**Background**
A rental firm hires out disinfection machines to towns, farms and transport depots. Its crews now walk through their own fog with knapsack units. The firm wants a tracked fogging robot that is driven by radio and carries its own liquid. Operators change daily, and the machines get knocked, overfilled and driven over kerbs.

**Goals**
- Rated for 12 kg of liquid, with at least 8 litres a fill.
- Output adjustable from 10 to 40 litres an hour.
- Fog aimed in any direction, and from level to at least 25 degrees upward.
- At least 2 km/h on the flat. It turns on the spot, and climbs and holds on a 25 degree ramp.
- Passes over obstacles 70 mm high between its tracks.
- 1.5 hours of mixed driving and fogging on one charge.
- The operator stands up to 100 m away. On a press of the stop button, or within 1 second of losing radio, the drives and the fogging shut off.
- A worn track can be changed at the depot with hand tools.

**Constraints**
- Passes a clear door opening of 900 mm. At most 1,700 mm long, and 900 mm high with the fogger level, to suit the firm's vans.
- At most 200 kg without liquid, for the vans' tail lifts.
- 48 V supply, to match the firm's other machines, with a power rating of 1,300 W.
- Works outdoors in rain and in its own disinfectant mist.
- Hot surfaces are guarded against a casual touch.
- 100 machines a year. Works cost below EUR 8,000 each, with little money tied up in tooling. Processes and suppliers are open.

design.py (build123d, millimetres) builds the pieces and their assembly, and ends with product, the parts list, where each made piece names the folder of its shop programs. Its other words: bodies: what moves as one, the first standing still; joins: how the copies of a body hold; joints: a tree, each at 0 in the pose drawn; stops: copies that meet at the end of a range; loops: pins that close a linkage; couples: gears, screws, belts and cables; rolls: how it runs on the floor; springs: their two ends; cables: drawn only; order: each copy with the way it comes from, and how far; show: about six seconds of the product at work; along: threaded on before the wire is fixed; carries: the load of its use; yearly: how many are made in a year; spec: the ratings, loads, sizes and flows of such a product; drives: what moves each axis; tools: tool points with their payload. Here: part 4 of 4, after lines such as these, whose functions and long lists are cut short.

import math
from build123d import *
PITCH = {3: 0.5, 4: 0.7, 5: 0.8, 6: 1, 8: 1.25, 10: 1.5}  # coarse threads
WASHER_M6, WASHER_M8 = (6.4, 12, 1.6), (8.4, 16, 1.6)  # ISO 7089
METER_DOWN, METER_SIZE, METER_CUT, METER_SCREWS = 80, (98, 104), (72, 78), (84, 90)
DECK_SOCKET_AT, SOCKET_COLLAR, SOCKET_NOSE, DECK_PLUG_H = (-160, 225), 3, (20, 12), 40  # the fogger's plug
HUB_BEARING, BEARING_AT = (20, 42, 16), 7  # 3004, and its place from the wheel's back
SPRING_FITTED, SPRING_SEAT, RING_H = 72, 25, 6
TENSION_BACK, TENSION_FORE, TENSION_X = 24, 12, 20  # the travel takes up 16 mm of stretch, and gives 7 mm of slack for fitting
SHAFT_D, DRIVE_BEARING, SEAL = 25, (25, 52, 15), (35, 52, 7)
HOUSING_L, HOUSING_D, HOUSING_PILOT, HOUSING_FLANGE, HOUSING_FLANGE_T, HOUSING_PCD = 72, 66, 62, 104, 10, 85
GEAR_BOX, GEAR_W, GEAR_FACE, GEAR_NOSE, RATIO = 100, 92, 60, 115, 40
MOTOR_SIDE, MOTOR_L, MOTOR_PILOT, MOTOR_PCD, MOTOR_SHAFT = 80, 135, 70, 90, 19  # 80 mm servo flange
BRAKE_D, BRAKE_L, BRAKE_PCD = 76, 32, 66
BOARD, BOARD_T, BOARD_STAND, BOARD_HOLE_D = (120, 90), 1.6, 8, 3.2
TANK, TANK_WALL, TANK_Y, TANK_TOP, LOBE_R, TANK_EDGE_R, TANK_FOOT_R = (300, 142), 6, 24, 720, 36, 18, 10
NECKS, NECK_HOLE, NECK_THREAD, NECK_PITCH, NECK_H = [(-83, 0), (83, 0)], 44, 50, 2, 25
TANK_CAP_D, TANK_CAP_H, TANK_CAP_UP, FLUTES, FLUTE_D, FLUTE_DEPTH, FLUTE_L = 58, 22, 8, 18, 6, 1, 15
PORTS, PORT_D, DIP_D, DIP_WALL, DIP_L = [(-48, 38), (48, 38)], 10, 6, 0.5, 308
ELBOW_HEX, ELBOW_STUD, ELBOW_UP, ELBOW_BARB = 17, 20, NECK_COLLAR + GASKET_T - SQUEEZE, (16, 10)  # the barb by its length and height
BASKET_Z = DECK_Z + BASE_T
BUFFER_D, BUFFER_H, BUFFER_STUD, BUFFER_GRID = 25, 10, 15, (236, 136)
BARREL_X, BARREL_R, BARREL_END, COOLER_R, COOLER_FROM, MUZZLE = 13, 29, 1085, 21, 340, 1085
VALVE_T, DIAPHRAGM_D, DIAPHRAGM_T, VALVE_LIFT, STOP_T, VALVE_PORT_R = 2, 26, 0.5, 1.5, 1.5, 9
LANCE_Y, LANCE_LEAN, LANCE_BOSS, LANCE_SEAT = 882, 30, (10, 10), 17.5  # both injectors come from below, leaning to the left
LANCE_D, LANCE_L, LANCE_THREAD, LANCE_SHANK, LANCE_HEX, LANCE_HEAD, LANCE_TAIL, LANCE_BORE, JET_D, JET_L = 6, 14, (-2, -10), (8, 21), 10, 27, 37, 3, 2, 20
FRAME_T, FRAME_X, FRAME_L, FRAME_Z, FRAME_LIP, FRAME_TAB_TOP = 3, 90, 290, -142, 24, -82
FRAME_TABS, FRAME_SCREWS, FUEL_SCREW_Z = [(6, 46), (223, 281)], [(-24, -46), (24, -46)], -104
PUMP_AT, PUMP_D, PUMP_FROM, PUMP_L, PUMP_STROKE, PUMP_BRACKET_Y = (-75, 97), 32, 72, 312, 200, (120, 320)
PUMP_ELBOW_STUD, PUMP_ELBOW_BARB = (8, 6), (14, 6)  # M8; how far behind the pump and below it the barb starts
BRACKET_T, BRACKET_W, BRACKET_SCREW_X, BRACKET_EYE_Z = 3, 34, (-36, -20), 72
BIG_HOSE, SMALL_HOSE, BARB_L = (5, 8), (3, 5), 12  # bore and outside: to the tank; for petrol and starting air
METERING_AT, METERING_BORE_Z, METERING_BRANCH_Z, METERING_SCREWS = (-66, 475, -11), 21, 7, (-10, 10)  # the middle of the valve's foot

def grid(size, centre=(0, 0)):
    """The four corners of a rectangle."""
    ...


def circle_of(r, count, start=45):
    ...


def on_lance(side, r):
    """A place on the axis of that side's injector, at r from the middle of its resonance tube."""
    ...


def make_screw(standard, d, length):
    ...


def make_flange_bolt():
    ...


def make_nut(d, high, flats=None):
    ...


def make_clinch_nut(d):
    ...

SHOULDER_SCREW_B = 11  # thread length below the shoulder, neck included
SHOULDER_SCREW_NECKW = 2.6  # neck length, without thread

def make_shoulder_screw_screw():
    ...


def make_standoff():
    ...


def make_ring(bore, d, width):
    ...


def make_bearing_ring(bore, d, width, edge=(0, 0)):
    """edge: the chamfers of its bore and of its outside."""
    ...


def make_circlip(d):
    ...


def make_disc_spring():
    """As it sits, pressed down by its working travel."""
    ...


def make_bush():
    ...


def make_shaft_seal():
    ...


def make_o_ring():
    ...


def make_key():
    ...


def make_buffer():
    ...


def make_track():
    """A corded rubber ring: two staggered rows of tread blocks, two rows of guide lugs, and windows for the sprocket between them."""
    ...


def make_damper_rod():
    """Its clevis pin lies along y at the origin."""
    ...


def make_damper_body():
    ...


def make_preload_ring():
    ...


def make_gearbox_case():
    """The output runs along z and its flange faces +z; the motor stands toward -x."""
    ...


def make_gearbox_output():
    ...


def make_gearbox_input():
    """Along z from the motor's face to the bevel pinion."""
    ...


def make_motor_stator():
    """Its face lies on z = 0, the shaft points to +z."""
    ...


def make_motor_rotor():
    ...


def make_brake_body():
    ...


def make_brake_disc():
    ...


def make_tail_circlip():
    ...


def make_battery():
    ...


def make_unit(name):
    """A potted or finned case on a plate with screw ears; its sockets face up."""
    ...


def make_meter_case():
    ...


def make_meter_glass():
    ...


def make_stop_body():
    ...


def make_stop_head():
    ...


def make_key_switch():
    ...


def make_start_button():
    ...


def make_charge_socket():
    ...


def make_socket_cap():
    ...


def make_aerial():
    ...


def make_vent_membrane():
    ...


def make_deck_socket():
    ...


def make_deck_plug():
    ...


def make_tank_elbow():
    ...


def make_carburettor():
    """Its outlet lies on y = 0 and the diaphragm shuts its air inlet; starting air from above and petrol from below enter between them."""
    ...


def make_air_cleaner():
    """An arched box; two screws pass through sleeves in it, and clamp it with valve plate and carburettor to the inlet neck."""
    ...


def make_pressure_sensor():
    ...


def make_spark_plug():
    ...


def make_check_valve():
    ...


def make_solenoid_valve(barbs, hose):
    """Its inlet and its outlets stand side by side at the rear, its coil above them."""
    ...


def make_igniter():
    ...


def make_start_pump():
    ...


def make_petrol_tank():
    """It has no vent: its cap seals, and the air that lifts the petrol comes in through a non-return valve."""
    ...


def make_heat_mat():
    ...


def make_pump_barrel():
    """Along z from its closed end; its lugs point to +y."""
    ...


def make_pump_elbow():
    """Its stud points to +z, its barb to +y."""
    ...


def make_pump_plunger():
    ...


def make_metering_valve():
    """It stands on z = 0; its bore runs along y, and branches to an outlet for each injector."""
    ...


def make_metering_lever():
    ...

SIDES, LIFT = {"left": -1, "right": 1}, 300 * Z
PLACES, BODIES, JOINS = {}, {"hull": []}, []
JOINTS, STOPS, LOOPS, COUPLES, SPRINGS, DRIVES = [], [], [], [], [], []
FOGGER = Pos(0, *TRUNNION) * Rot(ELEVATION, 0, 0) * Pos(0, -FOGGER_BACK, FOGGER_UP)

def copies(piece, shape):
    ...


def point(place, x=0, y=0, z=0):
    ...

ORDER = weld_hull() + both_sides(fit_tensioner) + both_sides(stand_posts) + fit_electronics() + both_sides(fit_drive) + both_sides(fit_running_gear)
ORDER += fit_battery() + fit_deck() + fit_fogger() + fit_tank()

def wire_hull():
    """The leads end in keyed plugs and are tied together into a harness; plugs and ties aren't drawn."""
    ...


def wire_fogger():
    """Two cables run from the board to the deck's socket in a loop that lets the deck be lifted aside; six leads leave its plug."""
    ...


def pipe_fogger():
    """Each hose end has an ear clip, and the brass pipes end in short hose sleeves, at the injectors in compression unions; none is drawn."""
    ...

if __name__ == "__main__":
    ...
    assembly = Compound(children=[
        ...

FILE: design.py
        *copies("Screw M4x6", make_screw("ISO7380", 4, 6)),  # Screw M4x6
        *copies("Screw M4x8", make_screw("ISO7380", 4, 8)),  # Screw M4x8
        *copies("Screw M4x10", make_screw("ISO7380", 4, 10)),  # Screw M4x10
        *copies("Screw M4x16", make_screw("ISO7380", 4, 16)),  # Screw M4x16
        *copies("Screw M5x10", make_screw("ISO7380", 5, 10)),  # Screw M5x10
        *copies("Screw M6x10", make_screw("ISO7380", 6, 10)),  # Screw M6x10
        *copies("Screw M6x12", make_screw("ISO7380", 6, 12)),  # Screw M6x12
        *copies("Screw M6x16", make_screw("ISO7380", 6, 16)),  # Screw M6x16
        *copies("Screw M4x80", make_screw("ISO4762", 4, 80)),  # Screw M4x80
        *copies("Screw M4x40", make_screw("ISO4762", 4, 40)),  # Screw M4x40
        *copies("Screw M5x16", make_screw("ISO4762", 5, 16)),  # Screw M5x16
        *copies("Screw M8x20", make_screw("ISO4762", 8, 20)),  # Screw M8x20
        *copies("Screw M8x25", make_screw("ISO4762", 8, 25)),  # Screw M8x25
        *copies("Screw M8x30", make_screw("ISO4762", 8, 30)),  # Screw M8x30
        *copies("Hexagon bolt M8x25", make_screw("ISO4017", 8, 25)),  # Hexagon bolt M8x25
        *copies("Hexagon bolt M10x100", make_screw("ISO4017", 10, 100)),  # Hexagon bolt M10x100
        *copies("Countersunk screw M6x16", make_screw("ISO10642", 6, 16)),  # Countersunk screw M6x16
        *copies("Flange bolt M10x20", make_flange_bolt()),  # Flange bolt M10x20
        *copies("Thin nut M3", make_nut(3, VALVE_LIFT)),  # Thin nut M3
        *copies("Lock nut M6", make_nut(6, 7)),  # Lock nut M6
        *copies("Nut M10", make_nut(10, 8.4)),  # Nut M10
        *copies("Panel nut M16", make_nut(16, 4, 20)),  # Panel nut M16
        *copies("Panel nut M22", make_nut(22, 5, 26)),  # Panel nut M22
        *copies("Washer M8", make_ring(*WASHER_M8)),  # Washer M8
        *copies("Disc spring", make_disc_spring()),  # Disc spring
        *copies("Clinch nut M4", make_clinch_nut(4)),  # Clinch nut M4
        *copies("Clinch nut M6", make_clinch_nut(6)),  # Clinch nut M6
        *copies("Washer M6", make_ring(*WASHER_M6)),  # Washer M6
        *copies("Shoulder screw", make_shoulder_screw_screw()),  # Shoulder screw
        *copies("Standoff", make_standoff()),  # Standoff
        *copies("Circlip 10", make_tail_circlip()),  # Circlip 10
        *copies("Circlip 20", make_circlip(20)),  # Circlip 20
        *copies("Circlip 25", make_circlip(25)),  # Circlip 25
        *copies("Key", make_key()),  # Key
        *copies("Bush", make_bush()),  # Bush
        *copies("O-ring", make_o_ring()),  # O-ring
        *copies("Shaft seal", make_shaft_seal()),  # Shaft seal
        *copies("Drive bearing inner ring", make_bearing_ring(SHAFT_D, 33.6, DRIVE_BEARING[2], (0.6, 0))),  # Drive bearing inner ring
        *copies("Drive bearing outer ring", make_bearing_ring(34.2, *DRIVE_BEARING[1:], (0, 0.6))),  # Drive bearing outer ring
        *copies("Wheel bearing inner ring", make_bearing_ring(HUB_BEARING[0], 28, HUB_BEARING[2], (0.6, 0))),  # Wheel bearing inner ring
        *copies("Wheel bearing outer ring", make_bearing_ring(28.1, *HUB_BEARING[1:], (0, 0.6))),  # Wheel bearing outer ring
        *copies("Track", make_track()),  # Track
        *copies("Damper rod", make_damper_rod()),  # Damper rod
        *copies("Damper body", make_damper_body()),  # Damper body
        *copies("Preload ring", make_preload_ring()),  # Preload ring
        *copies("Gearbox case", make_gearbox_case()),  # Gearbox case
        *copies("Gearbox output", make_gearbox_output()),  # Gearbox output
        *copies("Gearbox input", make_gearbox_input()),  # Gearbox input
        *copies("Motor stator", make_motor_stator()),  # Motor stator
        *copies("Motor rotor", make_motor_rotor()),  # Motor rotor
        *copies("Brake body", make_brake_body()),  # Brake body
        *copies("Brake disc", make_brake_disc()),  # Brake disc
        *copies("Battery", make_battery()),  # Battery
        *copies("Motor driver", make_unit("Motor driver")),  # Motor driver
        *copies("Contactor", make_unit("Contactor")),  # Contactor
        *copies("Fuse holder", make_unit("Fuse holder")),  # Fuse holder
        *copies("Converter", make_unit("Converter")),  # Converter
        *copies("Receiver", make_unit("Receiver")),  # Receiver
        *copies("Meter case", make_meter_case()),  # Meter case
        *copies("Meter glass", make_meter_glass()),  # Meter glass
        *copies("Stop button body", make_stop_body()),  # Stop button body
        *copies("Stop button head", make_stop_head()),  # Stop button head
        *copies("Key switch", make_key_switch()),  # Key switch
        *copies("Start button", make_start_button()),  # Start button
        *copies("Charge socket", make_charge_socket()),  # Charge socket
        *copies("Socket cap", make_socket_cap()),  # Socket cap
        *copies("Aerial", make_aerial()),  # Aerial
        *copies("Vent membrane", make_vent_membrane()),  # Vent membrane
        *copies("Deck socket", make_deck_socket()),  # Deck socket
        *copies("Deck plug", make_deck_plug()),  # Deck plug
        *copies("Rubber buffer", make_buffer()),  # Rubber buffer
        *copies("Tank elbow", make_tank_elbow()),  # Tank elbow
        *copies("Carburettor", make_carburettor()),  # Carburettor
        *copies("Air cleaner", make_air_cleaner()),  # Air cleaner
        *copies("Pressure sensor", make_pressure_sensor()),  # Pressure sensor
        *copies("Spark plug", make_spark_plug()),  # Spark plug
        *copies("Check valve", make_check_valve()),  # Check valve
        *copies("Solution valve", make_solenoid_valve(2, BIG_HOSE)),  # Solution valve
        *copies("Petrol valve", make_solenoid_valve(3, SMALL_HOSE)),  # Petrol valve
        *copies("Igniter", make_igniter()),  # Igniter
        *copies("Start pump", make_start_pump()),  # Start pump
        *copies("Petrol tank", make_petrol_tank()),  # Petrol tank
        *copies("Heat mat", make_heat_mat()),  # Heat mat
        *copies("Pump barrel", make_pump_barrel()),  # Pump barrel
        *copies("Pump plunger", make_pump_plunger()),  # Pump plunger
        *copies("Pump elbow", make_pump_elbow()),  # Pump elbow
        *copies("Metering valve", make_metering_valve()),  # Metering valve
        *copies("Metering lever", make_metering_lever()),  # Metering lever
    ])


def made(folder, material, finish, **more):
    return {"folder": folder, "material": material, "finish": finish, **more}


def bought(name, material, finish, grams, threads=(), **more):
    return {"bought": name, "material": material, "finish": finish, "grams": grams, **({"threads": threads} if threads else {}), **more}


def thread(male, d, start, end, pitch=None):
    return {"male": male, "d": d, "pitch": pitch or PITCH[d], "from": list(start), "to": list(end)}


def panel_thread(d):
    return thread(True, d, (0, 0, 0), (0, 0, -13), 1.5 if d == 22 else 1)


WHEEL_BEARING = "double-row ball bearing 3004-2RS, 20 x 42 x 16"
DAMPER = "coil-over oil damper, 135 mm between eyes, 27 mm stroke, with end stops"
GEARBOX = "right-angle planetary gearbox 40:1, 130 N m, hollow output 25 mm"
MOTOR = "brushless DC motor 48 V 600 W, 3000 rpm, 1.9 N m, Hall sensors"
BRAKE = "spring-applied brake 2 N m, 12 V 15 W, bore 10 with flat, 76 x 32"
METER = "panel battery meter 48 V, sealed"
STOP_BUTTON = "latching mushroom stop button, 22 mm barrel, 32 mm head, two break contacts of 10 A"
HAND_PUMP = "hand air pump 32 x 310 with two clamps"
METERING_VALVE = "mini ball valve with two outlets, hose 5 mm, 10 to 40 L/h, two M4 holes in its foot"

product = {
    "name": "Tracked fogging disinfection robot",
    "yearly": 100,
    "pieces": {
        "Belly": made("belly", "mild steel S235", "black paint"),
        "Side wall": made("side_wall", "mild steel S235", "black paint"),
        "Nut plate": made("nut_plate", "mild steel S235", "black paint"),
        "Doubler": made("doubler", "mild steel S235", "black paint"),
        "Rim": made("rim", "mild steel S235", "black paint"),
        "Tension lug": made("tension_lug", "mild steel S235", "black paint"),
        "Floor boss": made("floor_boss", "mild steel S235", "black paint"),
        "Battery tray": made("battery_tray", "steel DC01", "black paint"),
        "Battery pad": made("battery_pad", "foam", "black rubber"),
        "Battery strap": made("battery_strap", "steel DC01", "zinc steel"),
        "Electronics plate": made("electronics_plate", "aluminium 5052-H32", "aluminium"),
        "Control board": made("control_board", "FR4", "green"),

        "Deck gasket": made("deck_gasket", "foam", "black rubber"),
        "Deck": made("deck", "steel DC01", "black paint"),
        "Deck rib": made("deck_rib", "mild steel S235", "black paint"),
        "Bearing housing": made("bearing_housing", "aluminium 6061-T6", "black paint"),
        "Drive shaft": made("drive_shaft", "alloy steel 42CrMo4", "blackened steel"),
        "Sprocket hub": made("sprocket_hub", "steel C45", "blackened steel"),
        "Sprocket": made("sprocket", "aluminium 6061-T6", "black paint"),
        "End washer": made("end_washer", "mild steel S235", "black paint"),
        "Pivot post": made("pivot_post", "steel C45", "blackened steel"),
        "Damper post": made("damper_post", "alloy steel 42CrMo4", "blackened steel"),
        "Carrier post": made("carrier_post", "steel C45", "blackened steel"),
        "Damper sleeve": made("damper_sleeve", "aluminium 6061-T6", "black paint"),
        "Swing arm": made("swing_arm", "mild steel S235", "black paint"),
        "Bell crank": made("bell_crank", "mild steel S235", "black paint"),
        "Pivot tube": made("pivot_tube", "mild steel S235", "black paint"),
        "Wheel axle": made("wheel_axle", "structural steel S355", "black paint"),
        "Spring": made("spring", "spring steel", "black paint"),
        "Front spring": made("front_spring", "spring steel", "black paint"),
        "Wheel": made("wheel", "aluminium 6061-T6", "black paint"),
        "Tyre": made("tyre", "rubber NR", "black rubber"),
        "Hub cap": made("hub_cap", "aluminium 6061-T6", "black paint"),
        "Open hub cap": made("open_hub_cap", "aluminium 6061-T6", "black paint"),
        "Idler carriage": made("idler_carriage", "mild steel S235", "black paint"),
        "Idler axle": made("idler_axle", "structural steel S355", "black paint", threads=[thread(False, 10, (-17, 0, TENSION_X), (17, 0, TENSION_X))]),
        "Idler sleeve": made("idler_sleeve", "aluminium 6061-T6", "black paint"),
        "Carrier roller": made("carrier_roller", "acetal (POM)", "black plastic"),
        "Right side plate": made("right_side_plate", "aluminium 5052-H32", "black paint"),
        "Left side plate": made("left_side_plate", "aluminium 5052-H32", "black paint"),
        "Basket base": made("basket_base", "mild steel S235", "black paint"),
        "Basket": made("basket", "steel DC01", "black paint"),
        "Tank": made("tank", "HDPE", "white plastic"),
        "Tank neck": made("tank_neck", "HDPE", "white plastic", threads=[thread(True, NECK_THREAD, (0, 0, TANK_CAP_UP), (0, 0, NECK_H), NECK_PITCH)]),
        "Tank port": made("tank_port", "HDPE", "white plastic"),
        "Tank pad": made("tank_pad", "foam", "black rubber"),
        "Tank cap": made("tank_cap", "PP", "#f2641c plastic", threads=[thread(False, NECK_THREAD, (0, 0, 0), (0, 0, 13), NECK_PITCH)]),
        "Cap seal": made("cap_seal", "rubber FKM", "black rubber"),
        "Elbow seal": made("elbow_seal", "rubber FKM", "black rubber"),
        "Dip tube": made("dip_tube", "stainless steel 304", "stainless steel"),
        "Hook foot": made("hook_foot", "mild steel S235", "black paint"),
        "Hook side": made("hook_side", "mild steel S235", "black paint"),
        "Hook lid": made("hook_lid", "mild steel S235", "black paint"),
        "Hook rung": made("hook_rung", "mild steel S235", "black paint"),
        "Hook rod": made("hook_rod", "mild steel S235", "black paint"),
        "Mount plate": made("mount_plate", "mild steel S235", "black paint"),
        "Fork": made("fork", "mild steel S235", "black paint"),
        "Saddle": made("saddle", "mild steel S235", "black paint"),
        "Band": made("band", "steel DC01", "black paint"),
        "Fogger frame": made("fogger_frame", "steel DC01", "#c9a648 paint"),
        "Clamp block": made("clamp_block", "mild steel S235", "#c9a648 paint"),
        "Pump bracket": made("pump_bracket", "steel DC01", "#c9a648 paint"),
        "Rear plate": made("rear_plate", "stainless steel 304", "stainless steel"),
        "Inlet neck": made("inlet_neck", "stainless steel 304", "stainless steel"),
        "Mixing tube": made("mixing_tube", "stainless steel 304", "stainless steel"),
        "Chamber": made("chamber", "stainless steel 304", "stainless steel"),
        "Chamber cone": made("chamber_cone", "stainless steel 304", "stainless steel"),
        "Resonance tube": made("resonance_tube", "stainless steel 304", "stainless steel"),
        "Left resonance tube": made("left_resonance_tube", "stainless steel 304", "stainless steel"),
        "Injector boss": made("injector_boss", "stainless steel 304", "stainless steel", threads=[thread(False, LANCE_D, (0, 0, 0), (0, 0, LANCE_BOSS[1]))]),
        "Tube spider": made("tube_spider", "stainless steel 304", "stainless steel"),
        "Tie rod": made("tie_rod", "stainless steel 304", "stainless steel"),
        "Front plate": made("front_plate", "stainless steel 304", "stainless steel"),
        "Valve bracket": made("valve_bracket", "stainless steel 304", "stainless steel"),
        "Cooling tube": made("cooling_tube", "stainless steel 304", "stainless steel"),
        "Barrel guard": made("barrel_guard", "stainless steel 304", "stainless steel"),
        "Body guard": made("body_guard", "stainless steel 304", "stainless steel"),
        "Nose ring": made("nose_ring", "stainless steel 304", "stainless steel"),
        "Valve plate": made("valve_plate", "stainless steel 304", "stainless steel"),
        "Diaphragm": made("diaphragm", "PTFE", "white plastic"),
        "Diaphragm stop": made("diaphragm_stop", "stainless steel 304", "stainless steel"),
        "Injector cover": made("injector_cover", "stainless steel 304", "stainless steel"),
        "Injector": made("injector", "stainless steel 316", "stainless steel", threads=[thread(True, LANCE_D, *[(0, 0, z) for z in LANCE_THREAD])]),
        "Screw M3x6": {"bought": "ISO7380 M3x6", "material": "stainless steel 304", "finish": "stainless steel"},
        "Screw M3x10": {"bought": "ISO7380 M3x10", "material": "stainless steel 304", "finish": "stainless steel"},
        "Screw M4x6": {"bought": "ISO7380 M4x6", "material": "stainless steel 304", "finish": "stainless steel"},
        "Screw M4x8": {"bought": "ISO7380 M4x8", "material": "stainless steel 304", "finish": "stainless steel"},
        "Screw M4x10": {"bought": "ISO7380 M4x10", "material": "stainless steel 304", "finish": "stainless steel"},
        "Screw M4x16": {"bought": "ISO7380 M4x16", "material": "stainless steel 304", "finish": "stainless steel"},
        "Screw M5x10": {"bought": "ISO7380 M5x10", "material": "stainless steel 304", "finish": "stainless steel"},
        "Screw M6x10": {"bought": "ISO7380 M6x10", "material": "stainless steel 304", "finish": "stainless steel"},
        "Screw M6x12": {"bought": "ISO7380 M6x12", "material": "stainless steel 304", "finish": "stainless steel"},
        "Screw M6x16": {"bought": "ISO7380 M6x16", "material": "stainless steel 304", "finish": "stainless steel"},
        "Screw M4x80": {"bought": "ISO4762 M4x80", "material": "stainless steel 304", "finish": "stainless steel"},
        "Screw M4x40": {"bought": "ISO4762 M4x40", "material": "stainless steel 304", "finish": "stainless steel"},
        "Screw M5x16": {"bought": "ISO4762 M5x16", "material": "stainless steel 304", "finish": "stainless steel"},
        "Screw M8x20": {"bought": "ISO4762 M8x20", "material": "stainless steel 304", "finish": "stainless steel"},
        "Screw M8x25": {"bought": "ISO4762 M8x25", "material": "stainless steel 304", "finish": "stainless steel"},
        "Screw M8x30": {"bought": "ISO4762 M8x30", "material": "stainless steel 304", "finish": "stainless steel"},
        "Hexagon bolt M8x25": {"bought": "ISO4017 M8x25", "material": "stainless steel 304", "finish": "stainless steel"},
        "Hexagon bolt M10x100": {"bought": "ISO4017 M10x100", "finish": "blackened steel"},
        "Countersunk screw M6x16": {"bought": "ISO10642 M6x16", "finish": "blackened steel"},
        "Flange bolt M10x20": bought("hex flange bolt M10 x 20, class 8.8, zinc plated, DIN 6921", "steel", "zinc steel", 27, [thread(True, 10, (0, 0, -3), (0, 0, -20))]),
        "Thin nut M3": {"bought": "ISO4035 M3", "material": "stainless steel 304", "finish": "stainless steel"},
        "Lock nut M6": {"bought": "ISO7040 M6", "material": "stainless steel 304", "finish": "stainless steel"},
        "Nut M10": {"bought": "ISO4032 M10"},
        "Panel nut M16": bought("panel nut M16 x 1", "brass", "nickel", 4, [thread(False, 16, (0, 0, 0), (0, 0, 4), 1)]),
        "Panel nut M22": bought("panel nut M22 x 1.5", "brass", "nickel", 8, [thread(False, 22, (0, 0, 0), (0, 0, 5), 1.5)]),
        "Washer M8": {"bought": "ISO7089 M8", "material": "stainless steel 304", "finish": "stainless steel"},
        "Disc spring": bought("disc spring DIN 2093 A, 16 x 8.2 x 0.9, 1010 N", "spring steel 51CrV4", "phosphated, dark grey", 1.05),
        "Clinch nut M4": {"bought": "CLINCH M4"},
        "Clinch nut M6": {"bought": "CLINCH M6"},
        "Washer M6": {"bought": "ISO7089 M6", "material": "stainless steel 304", "finish": "stainless steel"},
        "Shoulder screw": bought("shoulder screw 8 x 20, M6, ISO 7379, 12.9", "alloy steel 12.9", "blackened steel", 15.1, [thread(True, 6, (0, 0, -SHOULDER_SCREW_NECKW), (0, 0, -SHOULDER_SCREW_B))]),
        "Standoff": bought("male-female hexagon standoff M3 x 8 + 6, brass", "brass", "brass", 1.8, [thread(True, 3, (0, 0, 0), (0, 0, -6)), thread(False, 3, (0, 0, BOARD_STAND), (0, 0, BOARD_STAND - 6))]),
        "Circlip 10": bought("shaft circlip DIN 471 10 x 1, groove 9.6 x 1.1", "spring steel", "blackened steel", 0.43, flexible=True),
        "Circlip 20": bought("shaft circlip DIN 471 20 x 1.2, groove 19 x 1.3", "spring steel", "blackened steel", 1.3, flexible=True),
        "Circlip 25": bought("shaft circlip DIN 471 25 x 1.2, groove 23.9 x 1.3", "spring steel", "blackened steel", 1.8, flexible=True),
        "Key": bought("parallel key DIN6885 A 8 x 7 x 40, steel C45", "steel C45", "bright steel", 17),
        "Bush": bought("flanged plain bush 20 x 23 x 16.5, flange 30, plastic", "PA6", "dark grey plastic", 3),
        "O-ring": {"bought": "ORING 34x1.5", "material": "rubber FKM"},
        "Shaft seal": bought("rotary shaft seal 35 x 52 x 7, type A, nbr", "rubber NBR", "black rubber", 18),
        "Drive bearing inner ring": {"bought": "BEARING 6205"},
        "Drive bearing outer ring": {"bought": "BEARING 6205"},
        "Wheel bearing inner ring": bought(WHEEL_BEARING, "bearing steel 100Cr6", "steel", 35),
        "Wheel bearing outer ring": bought(WHEEL_BEARING, "bearing steel 100Cr6", "steel", 60),
        "Track": bought("rubber track 130 x 50 x 45, endless, steel cords", "rubber NR", "black rubber", 7000),
        "Damper rod": bought(DAMPER, "steel", "blackened steel", 95),
        "Damper body": bought(DAMPER, "aluminium", "black paint", 70, [thread(True, 22, (0, 0, 85), (0, 0, 121), 1)]),
        "Preload ring": bought("spring seat ring nut M22 x 1", "aluminium", "black paint", 9, [thread(False, 22, (0, 0, 0), (0, 0, RING_H), 1)]),
        "Gearbox case": bought(GEARBOX, "aluminium", "grey paint", 2600, [*[thread(False, 8, (*p, GEAR_FACE), (*p, GEAR_FACE - 18)) for p in circle_of(HOUSING_PCD / 2, 4)], *[thread(False, 5, (-GEAR_NOSE, *p), (12 - GEAR_NOSE, *p)) for p in circle_of(MOTOR_PCD / 2, 4)]]),
        "Gearbox output": bought(GEARBOX, "steel", "steel", 1100),
        "Gearbox input": bought(GEARBOX, "steel", "steel", 500),
        "Motor stator": bought(MOTOR, "aluminium", "black paint", 2200, [thread(False, 4, (*p, -MOTOR_L), (*p, 11 - MOTOR_L)) for p in circle_of(BRAKE_PCD / 2, 3, 90)]),
        "Motor rotor": bought(MOTOR, "steel", "steel", 900),
        "Brake body": bought(BRAKE, "steel", "zinc steel", 600),
        "Brake disc": bought(BRAKE, "steel", "black", 53),
        "Battery": bought("lithium battery pack 48 V 30 Ah, 80 A, with protection board, thermistor and fused charging port", "ABS", "#27408b plastic", 12000),
        "Motor driver": bought("brushless motor driver 48 V, 20 A, 40 A peak, Hall speed loop", "aluminium", "aluminium", 650),
        "Contactor": bought("DC contactor 48 V 100 A, 12 V coil, with precharge resistor", "PA6", "black plastic", 280),
        "Fuse holder": bought("fuse holder with 80 A 58 V fuse and 7.5 A tap", "PA6", "black plastic", 60),
        "Converter": bought("DC converter 48 V to 12 V 10 A, potted", "aluminium", "aluminium", 250),
        "Receiver": bought("radio receiver 2.4 GHz, 5 V, PPM output, fail-safe", "ABS", "black plastic", 20),
        "Meter case": bought(METER, "aluminium", "aluminium", 190, [thread(False, 4, (*p, 0), (*p, 9)) for p in grid(METER_SCREWS)]),
        "Meter glass": bought(METER, "PC", "#3a4658 plastic", 15),
        "Stop button body": bought(STOP_BUTTON, "PA6", "black plastic", 42, [panel_thread(22)]),
        "Stop button head": bought(STOP_BUTTON, "PA6", "red plastic", 9),
        "Key switch": bought("panel key switch 22 mm, 2 positions, maintained, 1 NO, 10 A", "zinc", "chrome", 58, [panel_thread(22)]),
        "Start button": bought("sealed start button, 16 mm barrel, springs back, 3 A", "stainless steel 304", "stainless steel", 16, [panel_thread(16)]),
        "Charge socket": bought("keyed charging socket, 16 mm barrel, two poles, 60 V 7 A", "zinc", "nickel", 12, [panel_thread(16)]),
        "Socket cap": bought("push-on rubber dust cap for a 16 mm socket", "rubber EPDM", "black rubber", 2),
        "Aerial": bought("puck aerial 2.4 GHz, M16 stud", "ABS", "black plastic", 45, [panel_thread(16)]),
        "Vent membrane": bought("self-adhesive breathable membrane, oil-repellent acrylic on nylon fleece, 120 x 60 x 0.5", "PA6", "white plastic", 3),
        "Deck socket": bought("keyed panel socket, 22 mm barrel, nine poles of 5 A, IP68", "PA6", "black plastic", 14, [panel_thread(22), thread(True, SOCKET_NOSE[0], (0, 0, SOCKET_COLLAR), (0, 0, SOCKET_NOSE[1]), 1)]),
        "Deck plug": bought("keyed cable plug with coupling ring and a seal for six leads of 3 mm, nine poles of 5 A, IP68", "PA6", "black plastic", 20, [thread(False, SOCKET_NOSE[0], (0, 0, SOCKET_COLLAR + 1), (0, 0, SOCKET_NOSE[1]), 1)]),
        "Rubber buffer": bought("rubber buffer mount 25 x 10 M6, two studs 15 mm", "rubber NR", "black rubber", 24, [thread(True, 6, (0, 0, 0), (0, 0, -BUFFER_STUD)), thread(True, 6, (0, 0, BUFFER_H), (0, 0, BUFFER_H + BUFFER_STUD))]),
        "Tank elbow": bought("swivel hose barb elbow M10, hose 5 mm", "brass", "nickel", 36, [thread(True, PORT_D, (0, 0, 0), (0, 0, -ELBOW_STUD))]),
        "Carburettor": bought("pulse-jet fogger carburettor with needle valve, primer and starting air jet, hoses 3 mm", "aluminium", "#1f4fc4 paint", 260),
        "Air cleaner": bought("air cleaner for a pulse-jet fogger carburettor, with foam element", "aluminium", "#1f4fc4 paint", 110),
        "Pressure sensor": bought("pressure sensor M6, 1 bar, 5 V, output 0.5 to 4.5 V, to 150 C", "stainless steel 304", "stainless steel", 18, [thread(True, 6, (0, 0, 0), (0, 0, -8))]),
        "Spark plug": bought("spark plug M10 x 1", "steel", "nickel", 22, [thread(True, 10, (0, 0, 0), (0, 0, -9), 1)]),
        "Check valve": bought("swivel check valve M6 with relief at 0.2 bar, hose 5 mm", "brass", "brass", 22, [thread(True, 6, (0, 0, 0), (0, 0, -8))]),
        "Solution valve": bought("solenoid valve for liquids, closed at rest, 12 V 5 W, FKM seals, hose 5 mm", "brass", "black plastic", 110),
        "Petrol valve": bought("solenoid valve for petrol with two outlets, closed at rest, 12 V 5 W, FKM seals, hose 3 mm", "brass", "black plastic", 125),
        "Igniter": bought("twin spark igniter 12 V 12 W", "PA6", "black plastic", 120),
        "Start pump": bought("diaphragm air pump 12 V 12 W, 0.3 bar, two outlets for hose 3 mm", "PA6", "black plastic", 190),
        "Petrol tank": bought("aluminium petrol tank 3 L for 0.5 bar, with sealed cap, non-return air inlet, pick-up pipe and M6 bosses", "aluminium", "black paint", 1100, [thread(False, 6, (s * (FRAME_X - FRAME_T), sum(tab) / 2, FUEL_SCREW_Z), (s * (FRAME_X - FRAME_T - 12), sum(tab) / 2, FUEL_SCREW_Z)) for s in (-1, 1) for tab in FRAME_TABS]),
        "Heat mat": bought("self-adhesive aluminised glass-fibre heat mat, 3 mm", "felt", "aluminium", 45),
        "Pump barrel": bought(HAND_PUMP, "aluminium", "#d4af37 paint", 190, [thread(False, PUMP_ELBOW_STUD[0], (0, 0, 0), (0, 0, PUMP_ELBOW_STUD[1] + 2)),
                                                                            *[thread(False, 6, (4, PUMP_AT[1] - BRACKET_EYE_Z, y - PUMP_FROM), (-4, PUMP_AT[1] - BRACKET_EYE_Z, y - PUMP_FROM)) for y in PUMP_BRACKET_Y]]),
        "Pump elbow": bought("swivel hose barb elbow M8, hose 3 mm", "PA6", "black plastic", 4, [thread(True, PUMP_ELBOW_STUD[0], (0, 0, 0), (0, 0, PUMP_ELBOW_STUD[1]))]),
        "Pump plunger": bought(HAND_PUMP, "PA6", "black plastic", 90),
        "Metering valve": bought(METERING_VALVE, "brass", "brass", 130, [thread(False, 4, (0, y, 0), (0, y, 9)) for y in METERING_SCREWS]),
        "Metering lever": bought(METERING_VALVE, "PA6", "#1f4fc4 plastic", 8),
    },
    "bodies": BODIES,
    "joins": JOINS,
    "joints": JOINTS,
    "stops": STOPS,
    "loops": LOOPS,
    "couples": COUPLES,
    "springs": SPRINGS,
    "drives": DRIVES,
    "tools": [{"on": "Cooling tube-1", "at": point(FOGGER, y=MUZZLE), "payload_kg": 0}, {"on": "Tank-1", "at": [0, TANK_Y, (BASKET_Z + TANK_TOP) / 2], "payload_kg": 12}],
    # 48 V traction, 80 A: battery plus > 80 A fuse > contactor > each driver (10 and 6 mm2), and back to battery minus. Each driver (20 A, 40 A peak)
    #   feeds its motor by a three-core 4 mm2 lead, reads its Hall sensors by a five-core lead, and takes speed and direction from the board's plugs "left" and "right".
    # 48 V control, 7.5 A: the fuse holder's tap > key switch > converter and meter, and back to battery minus. The charging socket has a lead of its own to the pack.
    # 12 V, 10 A: converter > plug "supply". It feeds the board's 5 V regulator (0.1 A: controller, receiver with its aerial, start button, pressure sensors) and goes to the stop button.
    # 12 V behind the stop button's break contacts, 6 A: contactor coil (0.4 A), both brakes (1.25 A each), and, behind a 4 A fuse on the board, plug "fogger" > deck socket > four twin leads
    #   to the igniter (1 A), the start pump (1 A) and the petrol and solution valves (0.4 A each). The board switches each return by a MOSFET.
    #   The stop button, or half a second without radio, drops the contactor, applies the brakes and shuts off petrol and solution.
    # Flame watch: a three-core lead from the pressure sensor in each inlet neck > deck socket > plug "engines". The solution valve opens only while both engines pulse;
    #   half a second after either stops, or after ten seconds of a start that fails, solution and petrol are shut off. A broken lead reads as no flame.
    "cables": wire_hull() + wire_fogger() + pipe_fogger(),
    "order": ORDER,
    "rolls": {"along": [0, 1, 0], "wheels": [[f"{side} outer wheel 2", BODIES[f"{side} outer wheel 2"][1]] for side in SIDES], "driven_by": "right outer wheel 2"},
    "show": [{"move": {"metering lever": 60, "elevation": 24}, "seconds": 1.5}, {"move": {"left track": 420, "right track": 420}, "seconds": 2},
             {"move": {"elevation": 8}, "seconds": 1}, {"move": {"left track": 0, "right track": 0}, "seconds": 2}],
    "carries": [{"on": ["Basket-1"], "newtons": 200}],
    "spec": {
        "grams": 150000,
        "size": [800, None, 755], "volts": 48, "watts": 1300, "run_hours": 1.5,
        "hot": {name: 600 for name in BODIES["elevation"] if name.startswith("Chamber")}, "loads": [{"in": "Tank-1", "bar": 0.2}],
        "flows": [{"of": "water", "bar": 0.2, "in": point(FOGGER * on_lance(s, LANCE_SEAT + LANCE_TAIL - 2)), "out": point(FOGGER, y=MUZZLE - 5), "bore": 2} for s in (-1, 1)],
    },
}
